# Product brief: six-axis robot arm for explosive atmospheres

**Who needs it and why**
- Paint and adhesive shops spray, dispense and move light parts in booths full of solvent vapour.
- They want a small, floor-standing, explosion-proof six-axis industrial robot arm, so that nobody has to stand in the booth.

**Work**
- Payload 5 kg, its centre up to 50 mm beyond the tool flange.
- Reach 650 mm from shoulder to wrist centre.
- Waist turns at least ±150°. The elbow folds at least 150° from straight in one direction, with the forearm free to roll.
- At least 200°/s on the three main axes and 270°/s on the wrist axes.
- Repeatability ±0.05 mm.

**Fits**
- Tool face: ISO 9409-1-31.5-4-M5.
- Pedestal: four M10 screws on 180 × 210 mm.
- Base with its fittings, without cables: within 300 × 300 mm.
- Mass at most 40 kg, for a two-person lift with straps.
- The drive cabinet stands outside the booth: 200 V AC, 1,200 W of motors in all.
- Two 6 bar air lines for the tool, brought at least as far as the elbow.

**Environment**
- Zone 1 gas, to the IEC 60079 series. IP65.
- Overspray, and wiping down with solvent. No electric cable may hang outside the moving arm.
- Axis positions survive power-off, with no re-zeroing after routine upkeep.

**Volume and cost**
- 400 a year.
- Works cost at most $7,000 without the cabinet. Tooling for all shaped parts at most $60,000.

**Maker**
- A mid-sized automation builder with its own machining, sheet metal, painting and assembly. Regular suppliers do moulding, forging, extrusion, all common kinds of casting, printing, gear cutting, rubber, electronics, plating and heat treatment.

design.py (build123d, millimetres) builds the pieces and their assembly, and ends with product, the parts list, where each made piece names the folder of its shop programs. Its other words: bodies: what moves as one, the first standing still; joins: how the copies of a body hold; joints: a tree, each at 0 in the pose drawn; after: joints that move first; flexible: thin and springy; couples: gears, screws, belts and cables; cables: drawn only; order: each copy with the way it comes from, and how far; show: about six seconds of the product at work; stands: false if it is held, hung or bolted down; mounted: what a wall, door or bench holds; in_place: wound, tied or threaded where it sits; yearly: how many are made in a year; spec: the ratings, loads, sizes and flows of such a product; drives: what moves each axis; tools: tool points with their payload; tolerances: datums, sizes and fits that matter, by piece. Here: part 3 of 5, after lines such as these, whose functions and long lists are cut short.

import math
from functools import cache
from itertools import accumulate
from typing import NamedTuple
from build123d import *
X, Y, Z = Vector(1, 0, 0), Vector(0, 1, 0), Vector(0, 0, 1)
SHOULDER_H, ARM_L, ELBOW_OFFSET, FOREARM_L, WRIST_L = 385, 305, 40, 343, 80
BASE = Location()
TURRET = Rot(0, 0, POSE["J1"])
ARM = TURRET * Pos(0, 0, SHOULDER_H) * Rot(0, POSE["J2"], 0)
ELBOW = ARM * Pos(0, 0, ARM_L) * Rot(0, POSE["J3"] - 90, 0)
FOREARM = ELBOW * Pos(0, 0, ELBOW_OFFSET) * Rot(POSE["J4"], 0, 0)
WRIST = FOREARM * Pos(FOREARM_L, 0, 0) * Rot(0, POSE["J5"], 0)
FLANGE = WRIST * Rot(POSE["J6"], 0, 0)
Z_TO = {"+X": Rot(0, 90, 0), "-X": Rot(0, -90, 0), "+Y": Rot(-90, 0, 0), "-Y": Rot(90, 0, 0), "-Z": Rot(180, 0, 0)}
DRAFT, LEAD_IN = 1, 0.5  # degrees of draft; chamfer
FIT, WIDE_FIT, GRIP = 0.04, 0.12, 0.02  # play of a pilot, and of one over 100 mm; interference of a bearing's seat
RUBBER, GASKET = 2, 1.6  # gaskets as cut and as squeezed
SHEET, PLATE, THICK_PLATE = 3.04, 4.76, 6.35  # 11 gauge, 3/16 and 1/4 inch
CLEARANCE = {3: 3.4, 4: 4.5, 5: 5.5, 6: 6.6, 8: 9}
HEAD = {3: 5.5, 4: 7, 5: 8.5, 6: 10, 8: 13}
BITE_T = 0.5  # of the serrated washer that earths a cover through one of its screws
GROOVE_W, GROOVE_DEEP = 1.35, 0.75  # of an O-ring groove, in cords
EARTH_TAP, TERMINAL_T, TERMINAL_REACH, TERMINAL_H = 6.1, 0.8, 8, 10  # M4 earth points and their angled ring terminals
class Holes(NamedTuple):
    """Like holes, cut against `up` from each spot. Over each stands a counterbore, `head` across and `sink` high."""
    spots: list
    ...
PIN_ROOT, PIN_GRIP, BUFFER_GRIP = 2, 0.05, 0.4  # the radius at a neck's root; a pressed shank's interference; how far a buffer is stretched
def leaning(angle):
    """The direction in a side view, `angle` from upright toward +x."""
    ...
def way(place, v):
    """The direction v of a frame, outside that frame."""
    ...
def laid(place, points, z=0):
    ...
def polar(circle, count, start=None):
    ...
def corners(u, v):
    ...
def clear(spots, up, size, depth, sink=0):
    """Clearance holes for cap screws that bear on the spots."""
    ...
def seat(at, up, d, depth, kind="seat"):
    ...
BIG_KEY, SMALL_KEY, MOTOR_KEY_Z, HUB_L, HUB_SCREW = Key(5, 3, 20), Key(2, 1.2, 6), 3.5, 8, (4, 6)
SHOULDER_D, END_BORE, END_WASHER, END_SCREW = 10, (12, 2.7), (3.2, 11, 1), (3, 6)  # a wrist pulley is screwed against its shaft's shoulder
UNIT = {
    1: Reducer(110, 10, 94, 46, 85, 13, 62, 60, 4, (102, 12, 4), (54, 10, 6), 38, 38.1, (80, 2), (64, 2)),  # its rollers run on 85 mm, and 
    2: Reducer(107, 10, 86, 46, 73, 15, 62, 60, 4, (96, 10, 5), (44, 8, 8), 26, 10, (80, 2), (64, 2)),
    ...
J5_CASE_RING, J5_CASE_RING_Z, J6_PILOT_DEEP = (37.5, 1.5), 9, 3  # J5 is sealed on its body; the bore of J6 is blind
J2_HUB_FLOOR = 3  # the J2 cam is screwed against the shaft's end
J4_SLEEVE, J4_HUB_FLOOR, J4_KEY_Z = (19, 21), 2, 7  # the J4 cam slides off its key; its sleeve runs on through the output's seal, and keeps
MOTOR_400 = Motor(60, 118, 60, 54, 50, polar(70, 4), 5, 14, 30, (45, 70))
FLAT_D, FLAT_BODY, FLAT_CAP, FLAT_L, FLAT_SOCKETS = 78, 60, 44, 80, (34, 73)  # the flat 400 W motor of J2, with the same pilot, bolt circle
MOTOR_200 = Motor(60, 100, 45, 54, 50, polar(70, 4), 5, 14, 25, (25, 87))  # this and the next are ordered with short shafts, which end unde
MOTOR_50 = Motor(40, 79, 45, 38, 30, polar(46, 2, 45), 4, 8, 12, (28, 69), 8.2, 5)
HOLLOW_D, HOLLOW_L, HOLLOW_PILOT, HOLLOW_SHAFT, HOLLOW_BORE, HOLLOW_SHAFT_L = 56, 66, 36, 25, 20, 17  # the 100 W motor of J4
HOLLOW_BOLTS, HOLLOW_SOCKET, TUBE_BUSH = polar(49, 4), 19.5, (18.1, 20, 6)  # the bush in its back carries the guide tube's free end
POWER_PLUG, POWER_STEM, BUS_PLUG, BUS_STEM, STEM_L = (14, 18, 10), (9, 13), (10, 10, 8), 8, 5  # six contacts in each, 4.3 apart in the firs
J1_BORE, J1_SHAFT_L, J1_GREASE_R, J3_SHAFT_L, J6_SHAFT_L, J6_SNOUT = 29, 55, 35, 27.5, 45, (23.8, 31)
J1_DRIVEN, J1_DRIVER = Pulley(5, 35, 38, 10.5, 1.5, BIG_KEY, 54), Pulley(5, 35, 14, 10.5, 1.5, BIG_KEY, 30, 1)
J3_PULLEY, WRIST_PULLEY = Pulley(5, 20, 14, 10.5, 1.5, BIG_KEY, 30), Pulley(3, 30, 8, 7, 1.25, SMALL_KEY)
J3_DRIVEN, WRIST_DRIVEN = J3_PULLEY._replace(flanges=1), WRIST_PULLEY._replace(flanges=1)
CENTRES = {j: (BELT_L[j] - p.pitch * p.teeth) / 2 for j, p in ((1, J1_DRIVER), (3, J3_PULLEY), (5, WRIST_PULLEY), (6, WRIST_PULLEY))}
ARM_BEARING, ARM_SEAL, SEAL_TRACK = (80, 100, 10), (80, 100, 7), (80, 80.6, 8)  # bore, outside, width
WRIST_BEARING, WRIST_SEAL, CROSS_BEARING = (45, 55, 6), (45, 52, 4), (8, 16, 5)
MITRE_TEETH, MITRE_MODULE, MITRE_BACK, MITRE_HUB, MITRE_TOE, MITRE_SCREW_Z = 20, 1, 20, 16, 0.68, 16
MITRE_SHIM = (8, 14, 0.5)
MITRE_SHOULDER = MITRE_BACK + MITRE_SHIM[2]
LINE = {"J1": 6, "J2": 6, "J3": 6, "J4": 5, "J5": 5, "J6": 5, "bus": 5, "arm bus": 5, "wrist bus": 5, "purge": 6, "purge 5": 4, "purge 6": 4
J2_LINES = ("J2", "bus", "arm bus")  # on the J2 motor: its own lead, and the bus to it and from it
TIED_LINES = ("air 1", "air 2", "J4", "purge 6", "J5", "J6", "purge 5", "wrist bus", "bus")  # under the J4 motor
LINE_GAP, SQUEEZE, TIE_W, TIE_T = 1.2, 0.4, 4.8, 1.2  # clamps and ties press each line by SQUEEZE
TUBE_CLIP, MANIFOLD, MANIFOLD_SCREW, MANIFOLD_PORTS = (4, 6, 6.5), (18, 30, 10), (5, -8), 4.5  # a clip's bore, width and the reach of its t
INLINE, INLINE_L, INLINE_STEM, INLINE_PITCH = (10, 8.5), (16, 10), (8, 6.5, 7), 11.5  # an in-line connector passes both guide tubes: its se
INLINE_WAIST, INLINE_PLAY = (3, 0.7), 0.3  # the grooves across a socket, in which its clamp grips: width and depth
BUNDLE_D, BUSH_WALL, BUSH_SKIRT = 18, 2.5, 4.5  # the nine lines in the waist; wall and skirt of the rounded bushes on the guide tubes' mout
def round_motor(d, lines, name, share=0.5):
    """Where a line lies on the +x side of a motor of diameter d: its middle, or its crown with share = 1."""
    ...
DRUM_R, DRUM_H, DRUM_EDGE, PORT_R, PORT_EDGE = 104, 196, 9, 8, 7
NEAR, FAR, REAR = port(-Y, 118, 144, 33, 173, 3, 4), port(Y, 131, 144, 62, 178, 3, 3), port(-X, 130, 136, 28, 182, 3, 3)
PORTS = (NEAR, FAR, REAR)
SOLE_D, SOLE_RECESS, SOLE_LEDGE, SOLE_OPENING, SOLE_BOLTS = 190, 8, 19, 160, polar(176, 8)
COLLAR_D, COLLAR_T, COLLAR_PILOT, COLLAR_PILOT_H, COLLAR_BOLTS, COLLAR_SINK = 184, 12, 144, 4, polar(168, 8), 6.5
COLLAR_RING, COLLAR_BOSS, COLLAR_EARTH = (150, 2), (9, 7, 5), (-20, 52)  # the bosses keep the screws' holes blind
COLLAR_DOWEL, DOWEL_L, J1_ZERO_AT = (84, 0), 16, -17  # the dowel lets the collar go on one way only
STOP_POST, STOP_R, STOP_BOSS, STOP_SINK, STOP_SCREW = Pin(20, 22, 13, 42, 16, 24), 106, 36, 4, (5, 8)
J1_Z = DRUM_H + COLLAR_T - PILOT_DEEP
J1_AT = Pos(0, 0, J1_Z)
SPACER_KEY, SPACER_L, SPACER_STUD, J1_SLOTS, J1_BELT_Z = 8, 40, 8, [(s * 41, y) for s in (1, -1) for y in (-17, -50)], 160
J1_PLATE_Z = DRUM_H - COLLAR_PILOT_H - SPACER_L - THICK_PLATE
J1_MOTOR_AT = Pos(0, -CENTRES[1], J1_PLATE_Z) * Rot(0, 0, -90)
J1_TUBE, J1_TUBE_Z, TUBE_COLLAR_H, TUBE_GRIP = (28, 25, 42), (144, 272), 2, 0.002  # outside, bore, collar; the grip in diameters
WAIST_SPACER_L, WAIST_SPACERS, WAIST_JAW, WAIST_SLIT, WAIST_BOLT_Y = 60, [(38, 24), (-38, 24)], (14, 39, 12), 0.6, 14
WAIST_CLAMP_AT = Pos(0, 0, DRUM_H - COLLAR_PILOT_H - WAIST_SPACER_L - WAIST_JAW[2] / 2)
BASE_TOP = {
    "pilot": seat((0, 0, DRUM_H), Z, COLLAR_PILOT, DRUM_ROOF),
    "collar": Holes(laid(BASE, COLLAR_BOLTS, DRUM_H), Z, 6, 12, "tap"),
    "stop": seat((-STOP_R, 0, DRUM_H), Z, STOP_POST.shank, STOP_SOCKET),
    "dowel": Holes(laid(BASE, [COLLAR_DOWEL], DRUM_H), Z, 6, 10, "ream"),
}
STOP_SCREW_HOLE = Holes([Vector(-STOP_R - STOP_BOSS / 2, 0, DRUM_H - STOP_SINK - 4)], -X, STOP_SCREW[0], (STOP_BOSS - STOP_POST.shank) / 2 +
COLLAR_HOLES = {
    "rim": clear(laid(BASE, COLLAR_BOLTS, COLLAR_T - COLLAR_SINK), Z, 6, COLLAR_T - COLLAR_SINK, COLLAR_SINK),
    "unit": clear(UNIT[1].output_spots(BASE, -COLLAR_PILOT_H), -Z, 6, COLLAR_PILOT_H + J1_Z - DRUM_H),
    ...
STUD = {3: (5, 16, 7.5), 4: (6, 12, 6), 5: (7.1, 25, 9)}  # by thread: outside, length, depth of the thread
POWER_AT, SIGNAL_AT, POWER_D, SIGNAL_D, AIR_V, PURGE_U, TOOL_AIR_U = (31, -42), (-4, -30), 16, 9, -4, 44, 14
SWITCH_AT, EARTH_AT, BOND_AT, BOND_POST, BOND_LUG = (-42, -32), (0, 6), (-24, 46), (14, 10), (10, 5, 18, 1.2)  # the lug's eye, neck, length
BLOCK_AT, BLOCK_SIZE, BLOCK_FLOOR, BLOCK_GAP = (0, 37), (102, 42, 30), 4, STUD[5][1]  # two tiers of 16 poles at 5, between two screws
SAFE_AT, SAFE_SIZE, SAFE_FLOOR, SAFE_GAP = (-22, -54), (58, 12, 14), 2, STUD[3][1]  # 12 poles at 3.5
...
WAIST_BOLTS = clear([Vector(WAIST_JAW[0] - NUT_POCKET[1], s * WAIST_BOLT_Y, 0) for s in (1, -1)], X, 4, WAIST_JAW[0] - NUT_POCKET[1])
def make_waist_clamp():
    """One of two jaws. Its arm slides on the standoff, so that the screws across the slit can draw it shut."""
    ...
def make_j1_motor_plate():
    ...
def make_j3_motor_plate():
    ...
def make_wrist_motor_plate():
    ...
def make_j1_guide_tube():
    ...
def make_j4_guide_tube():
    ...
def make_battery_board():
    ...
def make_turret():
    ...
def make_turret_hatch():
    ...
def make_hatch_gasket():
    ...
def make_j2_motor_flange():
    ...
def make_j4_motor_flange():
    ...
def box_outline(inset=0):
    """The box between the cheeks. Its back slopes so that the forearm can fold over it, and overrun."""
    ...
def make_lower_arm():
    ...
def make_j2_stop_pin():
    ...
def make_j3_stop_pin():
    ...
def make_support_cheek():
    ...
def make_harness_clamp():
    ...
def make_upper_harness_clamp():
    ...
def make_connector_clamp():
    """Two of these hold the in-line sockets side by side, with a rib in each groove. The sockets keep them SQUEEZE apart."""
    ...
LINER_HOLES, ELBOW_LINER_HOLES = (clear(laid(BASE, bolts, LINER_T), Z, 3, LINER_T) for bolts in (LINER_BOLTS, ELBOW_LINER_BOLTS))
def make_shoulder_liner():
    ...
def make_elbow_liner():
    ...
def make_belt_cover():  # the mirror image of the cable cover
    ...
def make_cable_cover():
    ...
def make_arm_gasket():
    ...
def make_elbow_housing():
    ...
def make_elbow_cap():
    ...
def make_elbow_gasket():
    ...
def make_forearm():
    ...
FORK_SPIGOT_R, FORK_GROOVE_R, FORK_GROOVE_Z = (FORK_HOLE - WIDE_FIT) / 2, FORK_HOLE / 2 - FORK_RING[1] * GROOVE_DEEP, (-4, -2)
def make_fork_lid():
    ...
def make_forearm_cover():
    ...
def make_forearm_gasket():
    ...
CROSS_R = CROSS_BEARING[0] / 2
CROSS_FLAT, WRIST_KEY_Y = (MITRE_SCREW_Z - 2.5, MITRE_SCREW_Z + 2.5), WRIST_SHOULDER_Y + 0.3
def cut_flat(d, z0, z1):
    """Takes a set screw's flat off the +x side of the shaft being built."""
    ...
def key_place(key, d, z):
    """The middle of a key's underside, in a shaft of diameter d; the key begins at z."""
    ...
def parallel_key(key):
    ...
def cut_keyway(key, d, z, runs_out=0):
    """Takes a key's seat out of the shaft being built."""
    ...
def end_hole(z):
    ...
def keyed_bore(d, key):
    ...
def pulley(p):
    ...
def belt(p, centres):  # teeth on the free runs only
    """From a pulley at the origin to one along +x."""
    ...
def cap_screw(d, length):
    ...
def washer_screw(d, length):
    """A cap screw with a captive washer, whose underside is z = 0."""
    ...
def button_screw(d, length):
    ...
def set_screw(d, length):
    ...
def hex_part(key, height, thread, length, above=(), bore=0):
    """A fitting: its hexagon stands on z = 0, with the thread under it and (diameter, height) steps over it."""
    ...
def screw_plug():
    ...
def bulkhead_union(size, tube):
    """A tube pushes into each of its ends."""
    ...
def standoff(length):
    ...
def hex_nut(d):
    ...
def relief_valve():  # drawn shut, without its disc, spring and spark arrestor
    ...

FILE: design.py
def buffer_sleeve(pin):
    """Stretched over a stop's tip."""
    return turned(sleeve(pin.neck - BUFFER_GRIP, pin.buffer, pin.length - pin.buffer_l, pin.length, 0.3))


def end_bush(tube):
    """Stretched over a guide tube's end, which is z = 0. Its round lip covers the edge."""
    r, bore = tube[0] / 2 + BUSH_WALL, tube[1] / 2
    with BuildPart() as part:
        with BuildSketch(Plane.XZ) as section:
            Polygon((bore, 0), (tube[0] / 2 - BUFFER_GRIP / 2, 0), (tube[0] / 2 - BUFFER_GRIP / 2, -BUSH_SKIRT), (r, -BUSH_SKIRT), (r, r - bore), (bore, r - bore), align=None)
            fillet(section.vertices().group_by(Axis.Y)[-1].sort_by(Axis.X)[0], r - bore - 0.5)
        revolve(axis=Axis.Z)
    return part.part


def inline_stem(coded):
    """The nose of an in-line plug. That of the bus has its key at the other corner, and enters no 200 V socket."""
    with BuildPart() as stem:
        with BuildSketch() as shape:
            Rectangle(*INLINE_STEM[:2])
            chamfer(shape.vertices().group_by(Axis.Y)[-1].sort_by(Axis.X)[-coded], 2)
        extrude(amount=INLINE_STEM[2])
    return stem.part


def inline_half(coded, plug):
    """The socket stands on z = 0, and the plug hangs under it."""
    with BuildPart() as part:
        extrude(rounded(*INLINE, 1), amount=-INLINE_L[1] if plug else INLINE_L[0])
        add(inline_stem(coded), mode=Mode.ADD if plug else Mode.SUBTRACT)
        if not plug:
            with Locations(*[(0, s * INLINE[1] / 2, INLINE_L[0] - BANK_SIZE[1] / 2) for s in (1, -1)]):
                Box(INLINE[0], 2 * INLINE_WAIST[1], INLINE_WAIST[0], mode=Mode.SUBTRACT)
    return part.part


def serrated_washer(d):  # its teeth aren't drawn
    return turned(sleeve(d + 0.2, HEAD[d], 0, BITE_T))


BOND_HOLE, BOND_Z, SPRING_WASHER = Holes([Z * (BOND_POST[1] - 2)], Z, 5, 6.5, "tap"), BOND_POST[1] - 2, (5.1, 9, 1.2)


def lug_outline(play=0):
    eye, neck, length, _ = BOND_LUG
    with BuildSketch() as shape:
        Circle(eye / 2 + play)
        Rectangle(neck + 2 * play, length, align=(Align.CENTER, Align.MAX))
    return shape.sketch


def bonding_post():
    """The lug lies in a recess of its own shape, and can't twist."""
    with BuildPart() as part:
        add(turned(sleeve(0, BOND_POST[0], 0, BOND_POST[1])))
        extrude(Pos(0, 0, BOND_Z) * lug_outline(0.2), amount=BOND_POST[1], dir=Z, mode=Mode.SUBTRACT)
        cut_holes(BOND_HOLE)
    return part.part


def bonding_lug():
    _, neck, length, thick = BOND_LUG
    with BuildPart() as part:
        add(flat_piece(pierced(lug_outline(), ([(0, 0)], 5.3)), thick))
        add(Pos(0, -length, neck / 2 + 0.3) * Z_TO["+Y"] * turned(sleeve(3.6, neck + 0.6, 0, length / 2)))
    return part.part


def stud_hole(d):
    return Holes([Z * STUD[d][1]], Z, d, STUD[d][2], "tap")


@cache
def weld_stud(d):
    r, length = STUD[d][0] / 2, STUD[d][1]
    return turned_piece([(0, 0), (r + 0.75, 0), (r + 0.75, 0.8), (r, 0.8), (r, length), (0, length)], stud_hole(d))


def ring_terminal():
    """Its barrel stands up beside the screw, on the +y side."""
    with BuildPart() as part:
        with BuildSketch():
            Circle(4)
            with Locations((0, TERMINAL_REACH / 2)):
                SlotCenterToCenter(TERMINAL_REACH, 3.6, rotation=90)
            Circle(2.15, mode=Mode.SUBTRACT)
        extrude(amount=TERMINAL_T)
        extrude(disc(3.5, (0, TERMINAL_REACH)), amount=TERMINAL_H)
    return part.part


def tie_band(loop, head_x):
    with BuildPart() as part:
        with BuildSketch():
            offset(loop, amount=TIE_T)
            with Locations((head_x, 0)):
                Rectangle(5, 7)
            add(loop, mode=Mode.SUBTRACT)
        extrude(amount=TIE_W / 2, both=True)
    return part.part


def cable_tie(d, lines):
    """Taut round a motor of diameter d, and over the crown of each line on its +x side."""
    r, crowns = d / 2, [round_motor(d, lines, name, 1) for name in lines]
    first, last = (p.normalized().rotate(Axis.Z, s * math.degrees(math.acos(r / p.length))) * r for p, s in ((crowns[0], -1), (crowns[-1], 1)))
    with BuildSketch() as loop:
        with BuildLine():
            Polyline(first, *crowns, last)
            ThreePointArc(last, (-r, 0), first)
        make_face()
    return tie_band(loop.sketch, -r - 3)


def tongue_tie():
    """Round the J4 tube's half shell, and over the lines that lie in it."""
    r = J4_TUBE[0] / 2 * (1 + TUBE_GRIP)
    with BuildSketch() as loop:
        with BuildLine():
            ThreePointArc((0, -r), (r, 0), (0, r))
            ThreePointArc((0, r), (2.5 - r, 0), (0, -r))
        make_face()
    return tie_band(loop.sketch, r + 3)


def box_o_ring():
    """As it lies in its groove, about z = 0."""
    path = box_outline(BOX_CORD_INSET).face().outer_wire()
    with BuildPart() as part:
        with BuildSketch(Plane(path @ 0, z_dir=path % 0)):
            Circle(BOX_CORD / 2)
        sweep(path=path)
    return part.part


@cache
def o_ring(bore, cord):
    with BuildPart() as part:
        Torus((bore + cord) / 2, cord / 2)
    return part.part


@cache
def bearing(size, outer):
    bore, outside, width = size
    between = bore + (outside - bore) * 0.325
    if outer:
        return turned(sleeve(between + 0.1, outside, 0, width, 0.3))
    return turned([(bore / 2, 0, 0.3), (between / 2, 0), (between / 2, width), (bore / 2, width, 0.3)])


@cache
def lip_seal(size):
    bore, outside, width = size
    r, back = bore / 2, width / 4
    return turned([(r + 0.5, 0), (outside / 2, 0), (outside / 2, width - 0.3, 0.3), (outside / 2 - back, width - 0.3), (outside / 2 - back, back), (r + back + 0.3, back),
                   (r + back, width - 1), (r + 0.3, width - 1), (r, width - 1.8), (r + 0.5, width / 4)])


def output_holes(u):
    return Holes(u.output_spots(BASE, 0), -Z, u.output_bolts[2], u.race, "tap through")


def roller_race(u, play):
    r, middle, v = u.output / 2 + play, (u.race + u.proud) / 2, u.race / 5
    return [(r, middle - v), (r + v, middle), (r, middle + v)]


@cache
def circular_spline(j):
    """The reducer's case: circular spline, outer race and input cover."""
    u, top = UNIT[j], UNIT[j].length + UNIT[j].rise
    under, room, hole = u.length - u.thick, max(u.cup / 2 + 1, u.output / 2 + 0.1), u.shaft / 2 + 0.05
    half, floor = J5_CASE_RING[1] * GROOVE_W / 2, u.body / 2 - J5_CASE_RING[1] * GROOVE_DEEP
    waist = [(r, J5_CASE_RING_Z + z) for r, z in (((u.body - FIT) / 2, -half), (floor, -half), (floor, half), ((u.body - FIT) / 2, half))] if j == 5 else []
    snout = [(J6_SNOUT[0] / 2, top), (J6_SNOUT[0] / 2, u.length + J6_SNOUT[1], LEAD_IN), (hole, u.length + J6_SNOUT[1])] if j == 6 else [(hole, top)]
    profile = [
        (u.output / 2 + 0.1, u.proud), ((u.body - FIT) / 2, u.proud, LEAD_IN), *waist, ((u.body - FIT) / 2, under), ((u.flange - FIT) / 2, under, LEAD_IN),
        ((u.flange - FIT) / 2, u.length, LEAD_IN), *(groove(u.ring, u.length, -1)[::-1] if u.ring else ()), ((u.pilot - FIT) / 2, u.length),
        ((u.pilot - FIT) / 2, top, LEAD_IN), *snout, (hole, u.length - 2), (u.cup / 2 + 0.1, u.length - 2), (u.cup / 2 + 0.1, under - 1), (room, under - 1),
        *([(room, u.race + 0.5), (u.output / 2 + 0.1, u.race + 0.5)] if room > u.output / 2 + 0.2 else ()), *roller_race(u, 0.1)[::-1]]
    grease = [Holes([Vector(0, -J1_GREASE_R, u.length)], Z, 4, u.thick + 1)] if j == 1 else []
    return turned_piece(profile, clear(u.flange_spots(BASE, u.length), Z, u.bolts[2], u.thick), *grease)


@cache
def flexspline(j):
    """The flexible cup, with the output flange and inner race."""
    u = UNIT[j]
    r, floor = (u.output - FIT) / 2, u.race + 1
    middle = [(0, floor + 0.8), (0, J6_PILOT_DEEP), (u.bore / 2, J6_PILOT_DEEP)] if j == 6 else [(u.bore / 2, floor + 0.8)]
    profile = [
        (u.bore / 2, 0, *((LEAD_IN,) if u.bore and j != 4 else ())), *(groove(u.output_ring, 0, 1) if u.output_ring else ()), (r, 0, LEAD_IN), *roller_race(u, -FIT / 2), (r, floor),
        (u.cup / 2, floor), (u.cup / 2, u.length - 2.3), (u.cup / 2 - 0.8, u.length - 2.3), (u.cup / 2 - 0.8, floor + 0.8), *middle]
    return turned_piece(profile, output_holes(u))


J2_SHAFT_END = UNIT[2].length + J2_FLANGE_T - MOTOR_400.shaft_l
J4_HUB_Z = UNIT[4].length + J4_FLANGE_T - HOLLOW_SHAFT_L - 0.5  # the floor of the cam's bore, short of the shaft's end
CAM_KEY_Z = {1: 1.5 - J1_SHAFT_L, 3: UNIT[3].length + J3_SHAFT_L - BIG_KEY.length - 1, 5: WRIST_KEY_Y - J5_Y}


@cache
def wave_generator(j):
    """The elliptical cam with its thin bearing, on a hollow shaft, a hub or a shaft."""
    u = UNIT[j]
    z0, z1 = u.length - u.thick, u.length - 2.2
    end = {3: u.length + J3_SHAFT_L, 5: WRIST_SHAFT_Y - J5_Y, 6: u.length + J6_SHAFT_L}.get(j, u.length + u.rise - 0.3)
    with BuildPart() as part:
        with BuildSketch(Plane.XY.offset(z0)):
            Ellipse(u.cup / 2 - 0.9, u.cup / 2 - 1.5)
        extrude(amount=z1 - z0)
        add(turned(sleeve(0, u.shaft - 0.02, {1: -J1_SHAFT_L, 2: J2_SHAFT_END - J2_HUB_FLOOR, 4: J4_HUB_Z - J4_HUB_FLOOR}.get(j, z0 - 1), end, 0.3)))
        if j == 1:
            Cylinder(J1_BORE / 2, 4 * u.length, mode=Mode.SUBTRACT)
        if j in (1, 3):
            cut_keyway(BIG_KEY, u.shaft, CAM_KEY_Z[j])
        if j == 2:
            extrude(Pos(0, 0, J2_SHAFT_END) * keyed_bore(MOTOR_400.shaft, BIG_KEY), amount=end, dir=Z, mode=Mode.SUBTRACT)
            Cylinder(CLEARANCE[5] / 2, 2 * end, mode=Mode.SUBTRACT)
        if j == 4:
            add(turned(sleeve(0, J4_SLEEVE[1], LEAD_IN, J4_HUB_Z)))
            extrude(Pos(0, 0, J4_HUB_Z) * keyed_bore(HOLLOW_SHAFT, SMALL_KEY), amount=end, dir=Z, mode=Mode.SUBTRACT)
            Cylinder(J4_SLEEVE[0] / 2, 2 * end, mode=Mode.SUBTRACT)
        if j == 5:
            add(turned(sleeve(0, SHOULDER_D, u.length + u.rise + 0.3, WRIST_SHOULDER_Y - J5_Y)))
            cut_keyway(SMALL_KEY, u.shaft, CAM_KEY_Z[j], 2)
            cut_holes(end_hole(end))
        if j == 6:  # the shoulder bears the mitre gear's shim
            add(turned(sleeve(0, SHOULDER_D, u.length + J6_SNOUT[1] + 0.3, J6_X - MITRE_SHOULDER)))
            cut_flat(u.shaft, J6_X - MITRE_BACK, end)
    return part.part


def rotor_profile(shaft, bore, r, stator, length, top, play=0):
    """A motor's shaft with its magnet drum, brake disc and encoder disc."""
    s, tail = shaft / 2 + play, 4 - length
    steps = [(tail + 3, tail + 5, r * 0.9), (-stator - 9, -stator - 5, r * 1.1), (5 - stator, -11, r)]
    rims = [p for z0, z1, big in steps for p in ((s, z0 - 4 * play), (big + 8 * play, z0 - 4 * play), (big + 8 * play, z1 + 4 * play), (s, z1 + 4 * play))]
    start = tail - 4 * play - (4 if bore else 0)
    return [(0 if play else bore / 2, start), (s, start), *rims, (s, top, *(() if play else (0.3,))), (0 if play else bore / 2, top)]


def sockets_at(m):
    """For power, on the frame, and for the encoder, on the cap. A plug's y runs along the motor."""
    return [Plane((-across / 2, 0, -behind), -Y, -X).location for across, behind in zip((m.frame, m.cap), m.sockets)]


def plug_stems(power, bus):
    """The keyed stems of a motor's two plugs, each at its place."""
    with BuildSketch() as oblong:
        Rectangle(*POWER_STEM)
        chamfer(oblong.vertices().group_by(Axis.Y)[-1], 1.5)
    with BuildSketch() as flatted:
        Circle(BUS_STEM / 2)
        with Locations((BUS_STEM / 2 - 1, 0)):
            Rectangle(2, BUS_STEM, align=(Align.MIN, Align.CENTER), mode=Mode.SUBTRACT)
    return [place * Pos(0, 0, -STEM_L) * flat_piece(shape.sketch, STEM_L + 1) for place, shape in ((power, oblong), (bus, flatted))]


@cache
def motor_case(m):
    with BuildPart() as part:
        extrude(rounded(m.frame, m.frame, m.frame / 8), amount=-m.flange)
        with BuildSketch():
            Rectangle(m.frame, m.frame)
            with Locations(*corners(m.frame / 2, m.frame / 2)):
                RectangleRounded(2 * m.relief, 2 * m.relief, 3, mode=Mode.SUBTRACT)
        extrude(amount=-m.stator)
        add([turned(sleeve(0, m.cap, -m.length, -m.stator + 1, 1)), turned(sleeve(0, m.pilot - FIT, -1, m.pilot_h, LEAD_IN))])
        add([turned(rotor_profile(m.shaft, 0, m.frame * 0.27, m.stator, m.length, m.pilot_h, 0.05)), *plug_stems(*sockets_at(m))], mode=Mode.SUBTRACT)
        cut_holes(clear(laid(BASE, m.bolts), Z, m.thread, m.flange))
    return part.part


SHAFT_HOLE = Holes([Z * MOTOR_400.shaft_l], Z, 5, 11, "tap")


@cache
def motor_rotor(m):
    with BuildPart() as part:
        add(turned(rotor_profile(m.shaft - 0.01, 0, m.frame * 0.27, m.stator, m.length, m.shaft_l)))
        if m == MOTOR_50:
            add(turned(sleeve(0, SHOULDER_D, m.pilot_h + 0.3, WRIST_SHOULDER_Y - BLADE_W)))
            cut_keyway(SMALL_KEY, m.shaft, WRIST_KEY_Y - BLADE_W, 2)
            cut_holes(end_hole(m.shaft_l))
        else:
            cut_keyway(BIG_KEY, m.shaft, MOTOR_KEY_Z)
    return part.part


FLAT_HOLES, FLAT_ROTOR = Holes(laid(BASE, MOTOR_400.bolts), Z, 4, 9, "tap"), (0, 18, FLAT_BODY - 16, FLAT_L)
FLAT_MOTOR = MOTOR_400._replace(frame=FLAT_D, cap=FLAT_CAP, sockets=FLAT_SOCKETS)


def flat_motor_case():
    with BuildPart() as part:
        add(turned([(0, -FLAT_L), (FLAT_CAP / 2, -FLAT_L), (FLAT_CAP / 2, -FLAT_BODY), (FLAT_D / 2, -FLAT_BODY), (FLAT_D / 2, 0, LEAD_IN), (0, 0)]))
        fillet([f.outer_wire().edge() for f in part.faces().filter_by(Plane.XY).sort_by(Axis.Z)[:2]], 1.5)
        add(turned(sleeve(0, FLAT_MOTOR.pilot - FIT, -1, FLAT_MOTOR.pilot_h, LEAD_IN)))
        add([turned(rotor_profile(FLAT_MOTOR.shaft, *FLAT_ROTOR, FLAT_MOTOR.pilot_h, 0.05)), *plug_stems(*sockets_at(FLAT_MOTOR))], mode=Mode.SUBTRACT)
        cut_holes(FLAT_HOLES)
    return part.part


def flat_motor_rotor():
    with BuildPart() as part:
        add(turned(rotor_profile(FLAT_MOTOR.shaft - 0.01, *FLAT_ROTOR, FLAT_MOTOR.shaft_l)))
        cut_keyway(BIG_KEY, FLAT_MOTOR.shaft, MOTOR_KEY_Z)
        cut_holes(SHAFT_HOLE)
    return part.part


HOLLOW_HOLES, HOLLOW_ROTOR_L = Holes(laid(BASE, HOLLOW_BOLTS), Z, 3, 7, "tap"), HOLLOW_L - TUBE_BUSH[2] - 1
HOLLOW_SOCKETS = [Plane((0, s * HOLLOW_SOCKET, -HOLLOW_L), Y, -Z).location for s in (-1, 1)]


def hollow_motor_case():
    with BuildPart() as part:
        add([turned(sleeve(0, HOLLOW_D, -HOLLOW_L, 0, 1)), turned(sleeve(0, HOLLOW_PILOT - FIT, -1, 2.5, LEAD_IN))])
        add([turned(rotor_profile(HOLLOW_SHAFT, HOLLOW_BORE, 18, 40, HOLLOW_ROTOR_L, 2.5, 0.05)), *plug_stems(*HOLLOW_SOCKETS)], mode=Mode.SUBTRACT)
        cut_holes(HOLLOW_HOLES, seat(-Z * HOLLOW_L, -Z, TUBE_BUSH[1] - GRIP, TUBE_BUSH[2]), Holes([-Z * HOLLOW_L], -Z, TUBE_BUSH[1] - 1, HOLLOW_L / 2))
    return part.part


def hollow_motor_rotor():
    with BuildPart() as part:
        add(turned(rotor_profile(HOLLOW_SHAFT - 0.01, HOLLOW_BORE, 18, 40, HOLLOW_ROTOR_L, HOLLOW_SHAFT_L)))
        cut_keyway(SMALL_KEY, HOLLOW_SHAFT, J4_KEY_Z)
    return part.part


def motor_plug(size, stem):
    with BuildPart() as part:
        extrude(rounded(*size[:2], 2), amount=size[2])
        add(stem)
    return part.part


MITRE_HOLE = Holes([Vector(MITRE_HUB / 2, 0, MITRE_SCREW_Z)], X, 3, MITRE_HUB / 2 - CROSS_R + 1, "tap through")


def mitre_gear():
    """The apex of its pitch cone is the origin."""
    m, r, lean = MITRE_MODULE, MITRE_MODULE * MITRE_TEETH / 2, math.sqrt(0.5)
    flank = [(-1.45 * m, 0.9 * m), (-0.5 * m, 0.83 * m), (0, 0.69 * m), (0.5 * m, 0.5 * m), (0.95 * m, 0.29 * m)]
    heel = [Vector(r + h * lean, s * w, r - h * lean) for s in (1, -1) for h, w in flank[::s]]
    tooth = Solid.make_loft([Wire.make_polygon([p * k for p in heel]) for k in (1, MITRE_TOE)], ruled=True)
    root = (r - 1.25 * m * lean, r + 1.25 * m * lean)
    toe = (root[0] * MITRE_TOE, root[1] * MITRE_TOE)
    with BuildPart() as part:
        add(turned([(CROSS_R, toe[1]), toe, root, (MITRE_HUB / 2, sum(root) - MITRE_HUB / 2), (MITRE_HUB / 2, MITRE_BACK), (CROSS_R, MITRE_BACK, 0.3)]))
        with PolarLocations(0, MITRE_TEETH):
            add(tooth)
        cut_holes(MITRE_HOLE)
    return part.part


MANIFOLD_MOUTHS = {  # each with the way into it
    "in": (Vector(-3, -MANIFOLD[1] / 2, MANIFOLD[2] / 2), Y),
    **{name: (Vector(s * MANIFOLD_PORTS, MANIFOLD[1] / 2, MANIFOLD[2] / 2), -Y) for name, s in (("purge 5", -1), ("purge 6", 1))},
    **{name: (Vector(-MANIFOLD[0] / 2, s * MANIFOLD_PORTS, MANIFOLD[2] / 2), X) for name, s in (("J2 end", -1), ("J3 end", 1))}}


def purge_manifold():
    with BuildPart() as part:
        extrude(rounded(*MANIFOLD[:2], 1.5), amount=MANIFOLD[2])
        cut_holes(clear(laid(BASE, [MANIFOLD_SCREW], MANIFOLD[2]), Z, 4, MANIFOLD[2]))
        for name, (mouth, inward) in MANIFOLD_MOUTHS.items():
            cut_holes(Holes([mouth], -inward, *((LINE["purge"], MANIFOLD[1] - 4) if name == "in" else (TUBE_CLIP[0], 8))))
        cut_holes(Holes([Vector(-MANIFOLD_PORTS, MANIFOLD[1] / 2 - 6, MANIFOLD[2] / 2)], -X, 3, 2 * MANIFOLD_PORTS))
    return part.part


BLOCK_HOLES = clear(laid(BASE, BLOCK_STUDS, -BLOCK_GAP - BLOCK_FLOOR), -Z, 5, BLOCK_FLOOR, BLOCK_SIZE[2] - BLOCK_FLOOR)
SAFE_HOLES = clear(laid(BASE, SAFE_STUDS, -SAFE_GAP - SAFE_FLOOR), -Z, 3, SAFE_FLOOR, SAFE_SIZE[2] - SAFE_FLOOR)


def terminal_block(size, at, gap, holes):
    with BuildPart() as part:
        extrude(Pos(0, 0, -gap) * rounded(*size[:2], 4, at), amount=-size[2])
        cut_holes(holes)
    return part.part


def p_clip(d, width, tab):
    """A P-clip round a cell or tube that lies along x; its tab lies on z = 0."""
    r = d / 2 + CLIP_T
    with BuildPart() as part:
        with BuildSketch(Plane.YZ):
            with Locations((0, r)):
                Circle(r)
            Rectangle(tab + width / 2, 2 * CLIP_T, align=(Align.MAX, Align.MIN))
            with Locations((0, r)):
                Circle(d / 2, mode=Mode.SUBTRACT)
        extrude(amount=width / 2, both=True)
        cut_holes(clear([Vector(0, -tab, 2 * CLIP_T)], Z, 3, 2 * CLIP_T))
    return part.part


# ================================================================ where things stand
def on(frame, holes, lift=0):
    """The places of screws that bear `lift` over these holes."""
    return [frame * Plane(p, z_dir=holes.up).location for p in holes.shifted(lift)]


def screws_at(place, points, z, turned_over=False):
    return [place * Pos(u, v, z) * (Z_TO["-Z"] if turned_over else BASE) for u, v in points]


def flange_screws(j, place, from_input_side=False):
    u = UNIT[j]
    return screws_at(place, polar(*u.bolts[:2]), u.length if from_input_side else u.length - u.thick, not from_input_side)


def output_screws(j, place, grip):
    return screws_at(place, polar(*UNIT[j].output_bolts[:2]), -grip, True)


def motor_screws(m, place):
    return screws_at(place, m.bolts, -m.flange, True)


def pulley_screw(p, place):
    """Its tip bears on the key."""
    return place * Pos(p.bore / 2 - p.key.deep + p.key.width + HUB_SCREW[1], 0, -p.flange_t - HUB_L / 2) * Z_TO["+X"]


def over_washer(places):
    """A cover's screws. The first bears on the serrated washer."""
    return [places[0] * Pos(0, 0, BITE_T), *places[1:]]


def ring_at(ring, place, z, into):
    return place * Pos(0, 0, z + into * ring[1] * GROOVE_DEEP / 2)


CASE = {1: TURRET * J1_AT, 2: TURRET * HEAD_AT * J2_AT, 3: ARM * TOP_AT * J3_AT, 4: ELBOW * BARREL_AT * J4_AT, 5: FOREARM * TIP_AT * J5_AT, 6: WRIST * J6_AT}
OUTPUT = {1: J1_AT, 2: ARM * J2_AT, 3: ELBOW * J3_AT, 4: FOREARM * J4_AT, 5: WRIST * J5_AT, 6: FLANGE * J6_AT}

MOTOR = {1: J1_MOTOR_AT, 2: TURRET * HEAD_AT * J2_MOTOR_AT, 3: ARM * J3_MOTOR_AT, 4: ELBOW * BARREL_AT * J4_MOTOR_AT,
         5: FOREARM * WRIST_MOTOR_AT[5], 6: FOREARM * WRIST_MOTOR_AT[6]}
CROSS = WRIST * Z_TO["-Y"] * Rot(0, 0, 180 / MITRE_TEETH)
CAM = {**CASE, 1: J1_AT * Rot(0, 0, 180), 4: CASE[4] * Rot(0, 0, 180)}
DRIVER = {1: MOTOR[1] * Pos(0, 0, J1_BELT_Z - J1_PLATE_Z), 3: MOTOR[3] * Pos(0, 0, J3_BELT_Y - J3_MOTOR_Y),
          **{j: MOTOR[j] * Pos(0, 0, WRIST_BELT_Y - BLADE_W) for j in (5, 6)}}
DRIVEN = {1: CAM[1] * Pos(0, 0, J1_BELT_Z - J1_Z), 3: CAM[3] * Pos(0, 0, J3_BELT_Y - J3_Y), 5: CAM[5] * Pos(0, 0, WRIST_BELT_Y - J5_Y), 6: CROSS * Pos(0, 0, WRIST_BELT_Y)}
WRIST_PULLEYS, PULLEY_FLOOR = (DRIVER[5], DRIVEN[5], DRIVER[6], DRIVEN[6]), WRIST_PULLEY.width + WRIST_PULLEY.flange_t - END_BORE[1]
BIG_KEYS = [*(MOTOR[j] * key_place(BIG_KEY, MOTOR_400.shaft, MOTOR_KEY_Z) for j in (1, 2, 3)), *(CAM[j] * key_place(BIG_KEY, UNIT[j].shaft, CAM_KEY_Z[j]) for j in (1, 3))]
SMALL_KEYS = [at * key_place(SMALL_KEY, WRIST_PULLEY.bore, WRIST_KEY_Y - WRIST_BELT_Y) for at in WRIST_PULLEYS]
WRIST_PULLEY_COPIES = ("Wrist pulley-1", "Wrist driven pulley-1", "Wrist pulley-2", "Wrist driven pulley-2")
SOCKETS = {1: sockets_at(MOTOR_400), 2: sockets_at(FLAT_MOTOR), 3: sockets_at(MOTOR_200), 4: HOLLOW_SOCKETS, 5: sockets_at(MOTOR_50), 6: sockets_at(MOTOR_50)}
PLUG, ENCODER = ({j: MOTOR[j] * pair[k] for j, pair in SOCKETS.items()} for k in (0, 1))
MITRE = [CROSS, WRIST * Z_TO["+X"] * Rot(0, 0, 180)]
ON_PLATE = {box: box.place * Pos(0, 0, GASKET) for box in PORTS}
BEHIND_FAR = ON_PLATE[FAR] * Rot(0, 180, 0)
SOLE_AT = Pos(0, 0, SOLE_RECESS) * Z_TO["-Z"]
CAP_AT = ELBOW * BACK_AT * Pos(0, 0, GASKET)
HATCH, FORK_LID_PLACE = TURRET * HATCH_AT * Pos(0, 0, GASKET), FOREARM * FORK_LID_AT
TRUNNION = WRIST * TRUNNION_AT
SUPPORTS = [ARM * Pos(0, -CHEEK_IN, z) * Z_TO["-Y"] for z in (0, ARM_L)]
FORK_BEARING = FOREARM * Pos(FOREARM_L, WRIST_BEARING[2] - BLADE_W, 0) * Z_TO["-Y"]
CROSS_BEARINGS = [TRUNNION * Pos(0, 0, z) for z in (-TRUNNION_PILOT, TRUNNION_L - CROSS_BEARING[2])]
NOSE, TOOL = WRIST * Pos(NOSE_X, 0, 0) * Z_TO["+X"], FLANGE * Pos(J6_X, 0, 0) * Z_TO["+X"]
STOP_AT, PINS = Pos(-STOP_R, 0, DRUM_H - STOP_SINK), {j: ARM * Pos(PIN_AT[j] + Y * (o.root_y - CHEEK_IN)) * Z_TO["-Y"] for j, o in OVERRUN.items()}
WAIST_BUSHES, ROLL_BUSH = [TURRET * Pos(0, 0, z) * turn for z, turn in zip(J1_TUBE_Z, (Z_TO["-Z"], BASE))], FOREARM * Pos(J4_TUBE_X[0], 0, 0) * Z_TO["-X"]
OUTPUT_GRIP = {1: J1_Z - DRUM_H + COLLAR_PILOT_H, 2: CHEEK_OUT - J2_Y, 3: J3_WEB}
CLIP_Z = BOARD_GAP + 2 * CLIP_T  # the clips hang from their studs, with the cells toward the plate
CELL_Z = CLIP_Z - CLIP_T - CELL_D / 2
EARTH_STUD, BOND = ON_PLATE[REAR] * Pos(EARTH_AT) * Z_TO["-Z"], ON_PLATE[REAR] * Pos(*BOND_AT, PLATE)
EARTH = {  # the faces that the ring terminals lie on
    "plate": EARTH_STUD * Pos(0, 0, STUD[4][1]),
    "base": Pos(*COLLAR_EARTH, DRUM_H - COLLAR_PILOT_H) * Z_TO["-Z"], "turret": TURRET * HATCH_AT * Pos(HATCH_EARTH) * Rot(0, 0, -90),
    "lower arm": ARM * Pos(SUPPORT_OUTSIDE["earth"].spots[0]) * Z_TO["-Y"] * Rot(0, 0, -30), "elbow": ELBOW * Pos(0, J3_Y - J3_WEB, 0) * Z_TO["-Y"] * Rot(0, 0, 90),
    "forearm": FOREARM * Pos(FOREARM_SIDE[1]["earth"].spots[0]) * Z_TO["+Y"] * Rot(0, 0, 180)}
TERMINAL = {**EARTH, **{name: EARTH[name] * Pos(0, 0, TERMINAL_T) * Rot(0, 180, 0) for name in ("turret", "forearm")}}  # their barrels hang into the windows
CLAMPS = [ARM * at * Pos(0, 0, CLAMP_SIZE[2] / 2) for at in CLAMPS_AT]
BANK, LINER, ELBOW_LINER = ARM * BANK_AT * Pos(0, 0, BANK_SIZE[2] / 2), ARM * LINER_AT, ARM * ELBOW_LINER_AT
INLINES = {name: BANK * Pos(lane, BANK_SIZE[1] / 2 - INLINE_L[0], 0) * Z_TO["+Y"] for name, lane in BANK_LANES.items()}
POWER_INLINES = [at for name, at in INLINES.items() if name != "bus"]
SHOULDER_TIE, ELBOW_TIE = TURRET * HEAD_AT * Plane(Y * J2_TIE_Y, leaning(J2_TIE_LEAN), -Y).location, ELBOW * ELBOW_TIE_AT
TONGUE_TIE = FOREARM * Pos(J4_TUBE_X[1] - TIE_W, 0, 0) * Z_TO["+X"]
TUBE_CLIPS = [  # at their screws
    *(ARM * Plane(spot, Z, Y).location for spot in ARM_CLIPS),
    *(FOREARM * Rot(turn, 0, 0) * Plane(FOREARM_SIDE[1]["clip"].spots[0], X, Y).location for turn in (0, 180))]
PLATE_SCREWS = [*(screws_at(ON_PLATE[box], box.bolts, SHEET) for box in (NEAR, FAR)), screws_at(SOLE_AT, SOLE_BOLTS, GASKET + SHEET), screws_at(HATCH, HATCH_BOLTS, SHEET)]
CONNECTOR_SCREWS, CAP_SCREWS = screws_at(ON_PLATE[REAR], REAR.bolts, PLATE), on(CAP_AT, CAP_HOLES)
ARM_COVER_SCREWS, LID_SCREWS = [on(ARM, COVER_HOLES[s]) for s in (1, -1)], [on(FOREARM * Rot(turn, 0, 0), LID_HOLES) for turn in (0, 180)]


def flange_ring(j):
    return ring_at(UNIT[j].ring, CASE[j], UNIT[j].length, -1) * o_ring(*UNIT[j].ring)


def output_ring(j):
    return ring_at(UNIT[j].output_ring, OUTPUT[j], 0, 1) * o_ring(*UNIT[j].output_ring)


def belt_at(j):
    start, up = DRIVER[j].position, way(DRIVER[j], Z)
    run = DRIVEN[j].position - start
    return Plane(start, run - up * run.dot(up), up).location


def side_at(frame, y):
    """For a flat piece drawn in (x, z), which fills y - GASKET to y."""
    return frame * Pos(0, y, 0) * Z_TO["-Y"]


if __name__ == "__main__":
    arm_gasket, forearm_gasket, forearm_cover, wrist_motor_plate = make_arm_gasket(), make_forearm_gasket(), make_forearm_cover(), make_wrist_motor_plate()
    clamp, upper_clamp, spacer, gear, clip, tube_clip = make_harness_clamp(), make_upper_harness_clamp(), standoff(SPACER_L), mitre_gear(), p_clip(CELL_D, CLIP_W, CLIP_TAB), p_clip(*TUBE_CLIP)
    plug, encoder_plug = (motor_plug(size, stem) for size, stem in zip((POWER_PLUG, BUS_PLUG), plug_stems(BASE, BASE)))
    purge_union, air_union, shim = bulkhead_union(PURGE_UNION, LINE["purge"]), bulkhead_union(AIR_UNION, LINE["air 1"]), turned(sleeve(*MITRE_SHIM[:2], MITRE_BACK, MITRE_SHOULDER))
    waist_clamp, waist_spacer, nut, waist_bush, connector_clamp = make_waist_clamp(), standoff(WAIST_SPACER_L), hex_nut(4), end_bush(J1_TUBE), make_connector_clamp()
    inline_socket, inline_plug = inline_half(0, False), inline_half(0, True)
    dowel, terminal, cell = turned(sleeve(0, 6, 0, DOWEL_L, 0.6)), ring_terminal(), turned(sleeve(0, CELL_D, -CELL_L / 2, CELL_L / 2, 1))
    end_washer = turned(sleeve(*END_WASHER[:2], 0, END_WASHER[2]))
    track = turned(sleeve(SEAL_TRACK[0] - 1.5 * GRIP, SEAL_TRACK[1], 0, SEAL_TRACK[2]))
    assembly = Compound(children=[
        BASE * make_base(),  # Base-1
        ring_at(COLLAR_RING, BASE, DRUM_H, -1) * o_ring(*COLLAR_RING),  # Collar O-ring-1
        on(BASE, BASE_TOP["dowel"], -9)[0] * dowel,  # Collar dowel-1
        Pos(0, 0, DRUM_H) * make_waist_collar(),  # Waist collar-1
        *[at * cap_screw(6, 16) for at in on(Pos(0, 0, DRUM_H), COLLAR_HOLES["rim"])],  # Collar screw
        STOP_AT * make_stop_post(),  # Stop post-1
        STOP_AT * buffer_sleeve(STOP_POST),  # Stop buffer-1
        STOP_AT * Pos(-(STOP_POST.shank - FIT) / 2 - STOP_SCREW[1], 0, STOP_SCREW_HOLE.spots[0].Z - STOP_AT.position.Z) * Z_TO["-X"] * set_screw(*STOP_SCREW),  # Stop screw-1
        NEAR.place * make_access_gasket(),  # Access gasket-1
        ON_PLATE[NEAR] * make_access_plate(),  # Access plate-1
        FAR.place * make_battery_gasket(),  # Battery gasket-1
        ON_PLATE[FAR] * make_battery_plate(),  # Battery plate-1
        REAR.place * make_connector_gasket(),  # Connector gasket-1
        ON_PLATE[REAR] * make_connector_plate(),  # Connector plate-1
        SOLE_AT * make_bottom_gasket(),  # Bottom gasket-1
        SOLE_AT * Pos(0, 0, GASKET) * make_bottom_plate(),  # Bottom plate-1
        *[at * button_screw(4, 10) for places in PLATE_SCREWS for at in over_washer(places)],  # Plate screw
        *[at * button_screw(4, 12) for at in over_washer(CONNECTOR_SCREWS)],  # Connector plate screw
        *[places[0] * serrated_washer(4) for places in (*PLATE_SCREWS, CONNECTOR_SCREWS, CAP_SCREWS, *ARM_COVER_SCREWS)],  # Serrated washer
        on(ON_PLATE[REAR], CONNECTOR_HOLES["power"])[0] * hex_part(30, 6, 25, 9, [(28, 14)], POWER_D),  # Power gland-1
        on(ON_PLATE[REAR], CONNECTOR_HOLES["signal"])[0] * hex_part(24, 6, 20, 9, [(22, 14)], SIGNAL_D),  # Cable gland-1
        on(ON_PLATE[REAR], CONNECTOR_HOLES["relief"])[0] * relief_valve(),  # Relief valve-1
        *[at * purge_union for at in on(ON_PLATE[REAR], CONNECTOR_HOLES["purge"])],  # Purge fitting
        *[at * air_union for at in (*on(ON_PLATE[REAR], CONNECTOR_HOLES["tool air"]), *on(ELBOW, ELBOW_TOP["air"]))],  # Tool air fitting
        ON_PLATE[REAR] * Pos(SWITCH_AT) * Z_TO["-Z"] * hex_part(19, 8, 10, 5, [(18, 22)]),  # Pressure switch-1
        BOND * bonding_post(),  # Bonding post-1
        BOND * Pos(0, 0, BOND_Z) * bonding_lug(),  # Bonding lug-1
        BOND * Pos(0, 0, BOND_Z + BOND_LUG[3]) * turned(sleeve(*SPRING_WASHER[:2], 0, SPRING_WASHER[2])),  # Bonding washer-1
        BOND * Pos(0, 0, BOND_Z + BOND_LUG[3] + SPRING_WASHER[2]) * cap_screw(5, 8),  # Bonding screw-1
        EARTH_STUD * weld_stud(4),  # Earth stud-1
        *[at * terminal for at in TERMINAL.values()],  # Earth terminal
        *[at * Pos(0, 0, TERMINAL_T) * cap_screw(4, 6) for at in EARTH.values()],  # Earth screw
        *[at * Z_TO["-Z"] * weld_stud(5) for at in screws_at(ON_PLATE[REAR], BLOCK_STUDS, 0)],  # Block stud
        ON_PLATE[REAR] * terminal_block(BLOCK_SIZE, BLOCK_AT, BLOCK_GAP, BLOCK_HOLES),  # Terminal block-1
        *[at * cap_screw(5, 12) for at in on(ON_PLATE[REAR], BLOCK_HOLES)],  # Block screw
        *[at * Z_TO["-Z"] * weld_stud(3) for at in screws_at(ON_PLATE[REAR], SAFE_STUDS, 0)],  # Safe block stud
        ON_PLATE[REAR] * terminal_block(SAFE_SIZE, SAFE_AT, SAFE_GAP, SAFE_HOLES),  # Safe terminal block-1
        *[at * cap_screw(3, 8) for at in on(ON_PLATE[REAR], SAFE_HOLES)],  # Safe block screw
        *[at * weld_stud(3) for at in screws_at(BEHIND_FAR, [*BOARD_SPOTS, *CLIP_SPOTS], 0)],  # Board standoff
        BEHIND_FAR * Pos(0, BOARD_V, BOARD_GAP) * make_battery_board(),  # Battery board-1
        *[at * cap_screw(3, 8) for at in screws_at(BEHIND_FAR, BOARD_SPOTS, BOARD_GAP + BOARD_T)],  # Board screw
        *[at * Z_TO["+X"] * cell for at in screws_at(BEHIND_FAR, CELL_AT, CELL_Z)],  # Backup cell
        *[at * Rot(0, 180, 0) * clip for at in screws_at(BEHIND_FAR, CELL_AT, CLIP_Z)],  # Cell clip
        *[at * cap_screw(3, 8) for at in screws_at(BEHIND_FAR, CLIP_SPOTS, CLIP_Z)],  # Clip screw
        *[at * spacer for at in screws_at(BASE, J1_SLOTS, DRUM_H - COLLAR_PILOT_H, True)],  # Motor spacer
        Pos(0, 0, J1_PLATE_Z) * make_j1_motor_plate(),  # J1 motor plate-1
        *[at * cap_screw(5, 16) for at in screws_at(BASE, J1_SLOTS, J1_PLATE_Z, True)],  # Spacer screw
        *[at * waist_spacer for at in screws_at(BASE, WAIST_SPACERS, DRUM_H - COLLAR_PILOT_H, True)],  # Clamp spacer
        *[WAIST_CLAMP_AT * Rot(0, turn, 0) * waist_clamp for turn in (0, 180)],  # Waist clamp
        *[at * cap_screw(5, 20) for at in screws_at(WAIST_CLAMP_AT, WAIST_SPACERS, -WAIST_JAW[2] / 2, True)],  # Clamp spacer screw
        *[at * cap_screw(4, 30) for at in on(WAIST_CLAMP_AT * Rot(0, 180, 0), WAIST_BOLTS)],  # Waist clamp screw
        *[at * nut for at in on(WAIST_CLAMP_AT, WAIST_BOLTS)],  # Waist clamp nut
        MOTOR[1] * motor_case(MOTOR_400),  # Servo 400 W-1
        MOTOR[1] * motor_rotor(MOTOR_400),  # Rotor 400 W-1
        MOTOR[2] * flat_motor_case(),  # Flat servo 400 W-1
        MOTOR[2] * flat_motor_rotor(),  # Flat rotor 400 W-1
        MOTOR[3] * motor_case(MOTOR_200),  # Servo 200 W-1
        MOTOR[3] * motor_rotor(MOTOR_200),  # Rotor 200 W-1
        MOTOR[4] * hollow_motor_case(),  # Servo 100 W-1
        MOTOR[4] * hollow_motor_rotor(),  # Rotor 100 W-1
        MOTOR[4] * Pos(0, 0, -HOLLOW_L) * turned(sleeve(*TUBE_BUSH[:2], 0, TUBE_BUSH[2], 0.3)),  # Tube bush-1
        *[MOTOR[j] * motor_case(MOTOR_50) for j in (5, 6)],  # Servo 50 W
        *[MOTOR[j] * motor_rotor(MOTOR_50) for j in (5, 6)],  # Rotor 50 W
        *[at * plug for at in PLUG.values()],  # Motor plug
        *[at * encoder_plug for at in ENCODER.values()],  # Encoder plug
        *[at * cap_screw(5, 14) for j in (1, 3) for at in motor_screws(MOTOR_400, MOTOR[j])],  # Motor screw
        *[at * cap_screw(4, 12) for at in on(MOTOR[2], J2_FLANGE_HOLES["motor"])],  # J2 motor screw
        *[at * cap_screw(3, 8) for at in on(MOTOR[4], J4_FLANGE_HOLES["motor"])],  # J4 motor screw
        *[at * cap_screw(4, 10) for j in (5, 6) for at in motor_screws(MOTOR_50, MOTOR[j])],  # Wrist motor screw
        CASE[1] * circular_spline(1),  # J1 circular spline-1
        OUTPUT[1] * flexspline(1),  # J1 flexspline-1
        CAM[1] * wave_generator(1),  # J1 wave generator-1
        CASE[2] * circular_spline(2),  # J2 circular spline-1
        OUTPUT[2] * flexspline(2),  # J2 flexspline-1
        CAM[2] * wave_generator(2),  # J2 wave generator-1
        CASE[3] * circular_spline(3),  # J3 circular spline-1
        OUTPUT[3] * flexspline(3),  # J3 flexspline-1
        CAM[3] * wave_generator(3),  # J3 wave generator-1
        CASE[4] * circular_spline(4),  # J4 circular spline-1
        OUTPUT[4] * flexspline(4),  # J4 flexspline-1
        CAM[4] * wave_generator(4),  # J4 wave generator-1
        CASE[5] * circular_spline(5),  # J5 circular spline-1
        OUTPUT[5] * flexspline(5),  # J5 flexspline-1
        CAM[5] * wave_generator(5),  # J5 wave generator-1
        CASE[6] * circular_spline(6),  # J6 circular spline-1
        OUTPUT[6] * flexspline(6),  # J6 flexspline-1
        CAM[6] * wave_generator(6),  # J6 wave generator-1
        CAM[2] * Pos(0, 0, J2_SHAFT_END - J2_HUB_FLOOR) * Z_TO["-Z"] * cap_screw(5, 12),  # J2 cam screw-1
        *[flange_ring(j) for j in (1, 2)],  # Size 25 O-ring
        flange_ring(3),  # Size 20 O-ring-1
        flange_ring(4),  # Size 17 O-ring-1
        flange_ring(6),  # Size 14 O-ring-1
        CASE[5] * Pos(0, 0, J5_CASE_RING_Z) * o_ring(*J5_CASE_RING),  # J5 case O-ring-1
        *[output_ring(j) for j in (1, 2)],  # Size 25 output O-ring
        output_ring(3),  # Size 20 output O-ring-1
        output_ring(4),  # Size 17 output O-ring-1
        output_ring(5),  # Size 14 output O-ring-1
        ring_at(J2_SEAT_RING, MOTOR[2], 0, 1) * o_ring(*J2_SEAT_RING),  # J2 seat O-ring-1
        ring_at(J4_SEAT_RING, MOTOR[4], 0, 1) * o_ring(*J4_SEAT_RING),  # J4 seat O-ring-1
        *[at * cap_screw(4, 20) for at in flange_screws(1, CASE[1])],  # J1 flange screw
        *[at * washer_screw(6, 25) for at in output_screws(1, OUTPUT[1], OUTPUT_GRIP[1])],  # J1 output screw
        *[at * cap_screw(5, 30) for at in flange_screws(2, CASE[2])],  # J2 flange screw
        *[at * washer_screw(8, 20) for at in output_screws(2, OUTPUT[2], OUTPUT_GRIP[2])],  # J2 output screw
        *[at * cap_screw(5, 18) for at in flange_screws(3, CASE[3])],  # J3 flange screw
        *[at * washer_screw(6, 16) for at in output_screws(3, OUTPUT[3], OUTPUT_GRIP[3])],  # J3 output screw
        *[at * cap_screw(4, 20) for at in flange_screws(4, CASE[4])],  # J4 flange screw
        *[at * cap_screw(4, 16) for at in output_screws(4, OUTPUT[4], J4_WEB)],  # J4 output screw
        *[at * cap_screw(3, 12) for at in flange_screws(5, CASE[5], True)],  # J5 flange screw
        *[at * cap_screw(3, 10) for at in output_screws(5, OUTPUT[5], J5_WEB)],  # J5 output screw
        *[at * cap_screw(3, 20) for at in on(NOSE, NOSE_CAP_HOLES)],  # Nose screw
        *[at * cap_screw(3, 8) for at in on(TOOL, FLANGE_HOLES["unit"])],  # J6 output screw
        *[at * parallel_key(BIG_KEY) for at in BIG_KEYS],  # Shaft key

        *[at * parallel_key(SMALL_KEY) for at in SMALL_KEYS],  # Wrist key
        MOTOR[4] * key_place(SMALL_KEY, HOLLOW_SHAFT, J4_KEY_Z) * parallel_key(SMALL_KEY),  # J4 key-1
        DRIVER[1] * pulley(J1_DRIVER),  # J1 motor pulley-1
        DRIVEN[1] * pulley(J1_DRIVEN),  # J1 hollow pulley-1
        DRIVER[3] * pulley(J3_PULLEY),  # J3 pulley-1
        DRIVEN[3] * pulley(J3_DRIVEN),  # J3 driven pulley-1
        *[DRIVER[j] * pulley(WRIST_PULLEY) for j in (5, 6)],  # Wrist pulley
        *[DRIVEN[j] * pulley(WRIST_DRIVEN) for j in (5, 6)],  # Wrist driven pulley
        pulley_screw(J1_DRIVER, DRIVER[1]) * set_screw(*HUB_SCREW),  # J1 motor set screw-1
        pulley_screw(J1_DRIVEN, DRIVEN[1]) * set_screw(*HUB_SCREW),  # J1 hollow set screw-1
        *[pulley_screw(J3_PULLEY, at) * set_screw(*HUB_SCREW) for at in (DRIVER[3], DRIVEN[3])],  # J3 set screw
        *[at * Pos(0, 0, PULLEY_FLOOR) * end_washer for at in WRIST_PULLEYS],  # End washer
        *[at * Pos(0, 0, PULLEY_FLOOR + END_WASHER[2]) * button_screw(*END_SCREW) for at in WRIST_PULLEYS],  # End screw with thread lock
        belt_at(1) * belt(J1_DRIVER, CENTRES[1]),  # J1 belt-1
        belt_at(3) * belt(J3_PULLEY, CENTRES[3]),  # J3 belt-1
        belt_at(5) * belt(WRIST_PULLEY, CENTRES[5]),  # J5 belt-1
        belt_at(6) * belt(WRIST_PULLEY, CENTRES[6]),  # J6 belt-1
        TURRET * make_turret(),  # Turret-1
        TURRET * make_j1_guide_tube(),  # J1 guide tube-1
        *[at * waist_bush for at in WAIST_BUSHES],  # J1 end bush
        on(TURRET, TURRET_NEAR["plug"])[0] * screw_plug(),  # Turret plug-1
        TURRET * HATCH_AT * make_hatch_gasket(),  # Hatch gasket-1
        HATCH * make_turret_hatch(),  # Turret hatch-1
        MOTOR[2] * make_j2_motor_flange(),  # J2 motor flange-1
        ARM * make_lower_arm(),  # Lower arm-1
        ARM * make_support_cheek(),  # Support cheek-1
        PINS["J2"] * make_j2_stop_pin(),  # J2 stop pin-1
        PINS["J2"] * buffer_sleeve(OVERRUN["J2"].pin),  # J2 stop buffer-1
        PINS["J3"] * make_j3_stop_pin(),  # J3 stop pin-1
        PINS["J3"] * buffer_sleeve(OVERRUN["J3"].pin),  # J3 stop buffer-1
        side_at(ARM, BOX_CORD * GROOVE_DEEP / 2 - CHEEK_IN) * box_o_ring(),  # Box O-ring-1
        *[at * dowel for at in on(ARM, ARM_INSIDE["dowels"], -10)],  # Cheek dowel
        *[at * cap_screw(6, 16) for at in on(ARM, SUPPORT_OUTSIDE["box"])],  # Cheek screw with thread lock
        *[at * Pos(0, 0, ARM_SEAL[2] - SEAL_TRACK[2] - LEAD_IN) * track for at in SUPPORTS],  # Seal track
        *[at * lip_seal(ARM_SEAL) for at in SUPPORTS],  # Support seal
        *[at * Pos(0, 0, ARM_SEAL[2]) * bearing(ARM_BEARING, True) for at in SUPPORTS],  # Support outer ring
        *[at * Pos(0, 0, ARM_SEAL[2]) * bearing(ARM_BEARING, False) for at in SUPPORTS],  # Support inner ring
        *[CLAMPS[0] * half * clamp for half in (BASE, Z_TO["-Z"])],  # Harness clamp
        *[CLAMPS[1] * half * upper_clamp for half in (BASE, Z_TO["-Z"])],  # Upper harness clamp
        *[BANK * Rot(0, turn, 0) * connector_clamp for turn in (0, 180)],  # Connector clamp
        *[at * cap_screw(4, 20) for at in on(ARM, SUPPORT_OUTSIDE["clamps"], CLAMP_SIZE[2])],  # Clamp screw
        *[at * inline_socket for at in POWER_INLINES],  # In-line socket
        *[at * inline_plug for at in POWER_INLINES],  # In-line plug
        INLINES["bus"] * inline_half(1, False),  # Bus socket-1
        INLINES["bus"] * inline_half(1, True),  # Bus plug-1
        LINER * make_shoulder_liner(),  # Shoulder liner-1
        ELBOW_LINER * make_elbow_liner(),  # Elbow liner-1
        *[at * button_screw(3, 8) for at in (*on(LINER, LINER_HOLES), *on(ELBOW_LINER, ELBOW_LINER_HOLES))],  # Liner screw
        ARM * MANIFOLD_AT * purge_manifold(),  # Purge manifold-1
        *[at * cap_screw(4, 16) for at in on(ARM, SUPPORT_OUTSIDE["manifold"], MANIFOLD[2])],  # Manifold screw
        *[at * Pos(0, TUBE_CLIP[2], 0) * tube_clip for at in TUBE_CLIPS],  # Tube clip
        *[at * Pos(0, 0, 2 * CLIP_T) * cap_screw(3, 8) for at in TUBE_CLIPS],  # Tube clip screw
        SHOULDER_TIE * cable_tie(FLAT_D, J2_LINES),  # Shoulder tie-1
        ELBOW_TIE * cable_tie(HOLLOW_D, TIED_LINES),  # Elbow tie-1
        TONGUE_TIE * tongue_tie(),  # Forearm tie-1
        MOTOR[3] * make_j3_motor_plate(),  # J3 motor plate-1
        *[at * cap_screw(5, 14) for at in on(ARM, ARM_OUTSIDE["plate"], THICK_PLATE)],  # J3 plate screw
        *[side_at(ARM, y) * arm_gasket for y in (COVER_Y, -CHEEK_OUT)],  # Arm gasket
        ARM * make_belt_cover(),  # Belt cover-1
        ARM * make_cable_cover(),  # Cable cover-1
        *[at * cap_screw(4, 14) for places in ARM_COVER_SCREWS for at in over_washer(places)],  # Arm cover screw
        ELBOW * make_elbow_housing(),  # Elbow housing-1
        MOTOR[4] * make_j4_motor_flange(),  # J4 motor flange-1
        ELBOW * BACK_AT * make_elbow_gasket(),  # Elbow gasket-1
        CAP_AT * make_elbow_cap(),  # Elbow cap-1
        *[at * button_screw(4, 12) for at in over_washer(CAP_SCREWS)],  # Elbow cap screw
        on(ELBOW, ELBOW_TOP["bracket"])[0] * hex_part(8, 3.5, 5, 5),  # Port plug-1
        FOREARM * make_forearm(),  # Forearm-1
        FOREARM * Z_TO["+X"] * make_j4_guide_tube(),  # J4 guide tube-1
        ROLL_BUSH * end_bush(J4_TUBE),  # J4 end bush-1
        FORK_LID_PLACE * make_fork_lid(),  # Fork lid-1
        FORK_LID_PLACE * Pos(0, 0, sum(FORK_GROOVE_Z) / 2) * o_ring(*FORK_RING),  # Fork O-ring-1
        *[at * cap_screw(3, 8) for at in on(FORK_LID_PLACE, FORK_LID_HOLES)],  # Fork lid screw
        *[MOTOR[j] * wrist_motor_plate for j in (5, 6)],  # Wrist motor plate
        *[at * cap_screw(3, 10) for s in (1, -1) for at in on(FOREARM, FOREARM_SIDE[s]["plate"], PLATE)],  # Wrist plate screw
        *[side_at(FOREARM, y) * forearm_gasket for y in (LID_Y, -BLADE_W)],  # Forearm gasket
        *[FOREARM * Rot(turn, 0, 0) * forearm_cover for turn in (0, 180)],  # Forearm cover
        *[at * cap_screw(3, 20) for places in LID_SCREWS for at in over_washer(places)],  # Forearm cover screw
        *[places[0] * serrated_washer(3) for places in LID_SCREWS],  # Small serrated washer
        FORK_BEARING * Pos(0, 0, -WRIST_SEAL[2]) * lip_seal(WRIST_SEAL),  # Trunnion seal-1
        FORK_BEARING * bearing(WRIST_BEARING, True),  # Trunnion outer ring-1
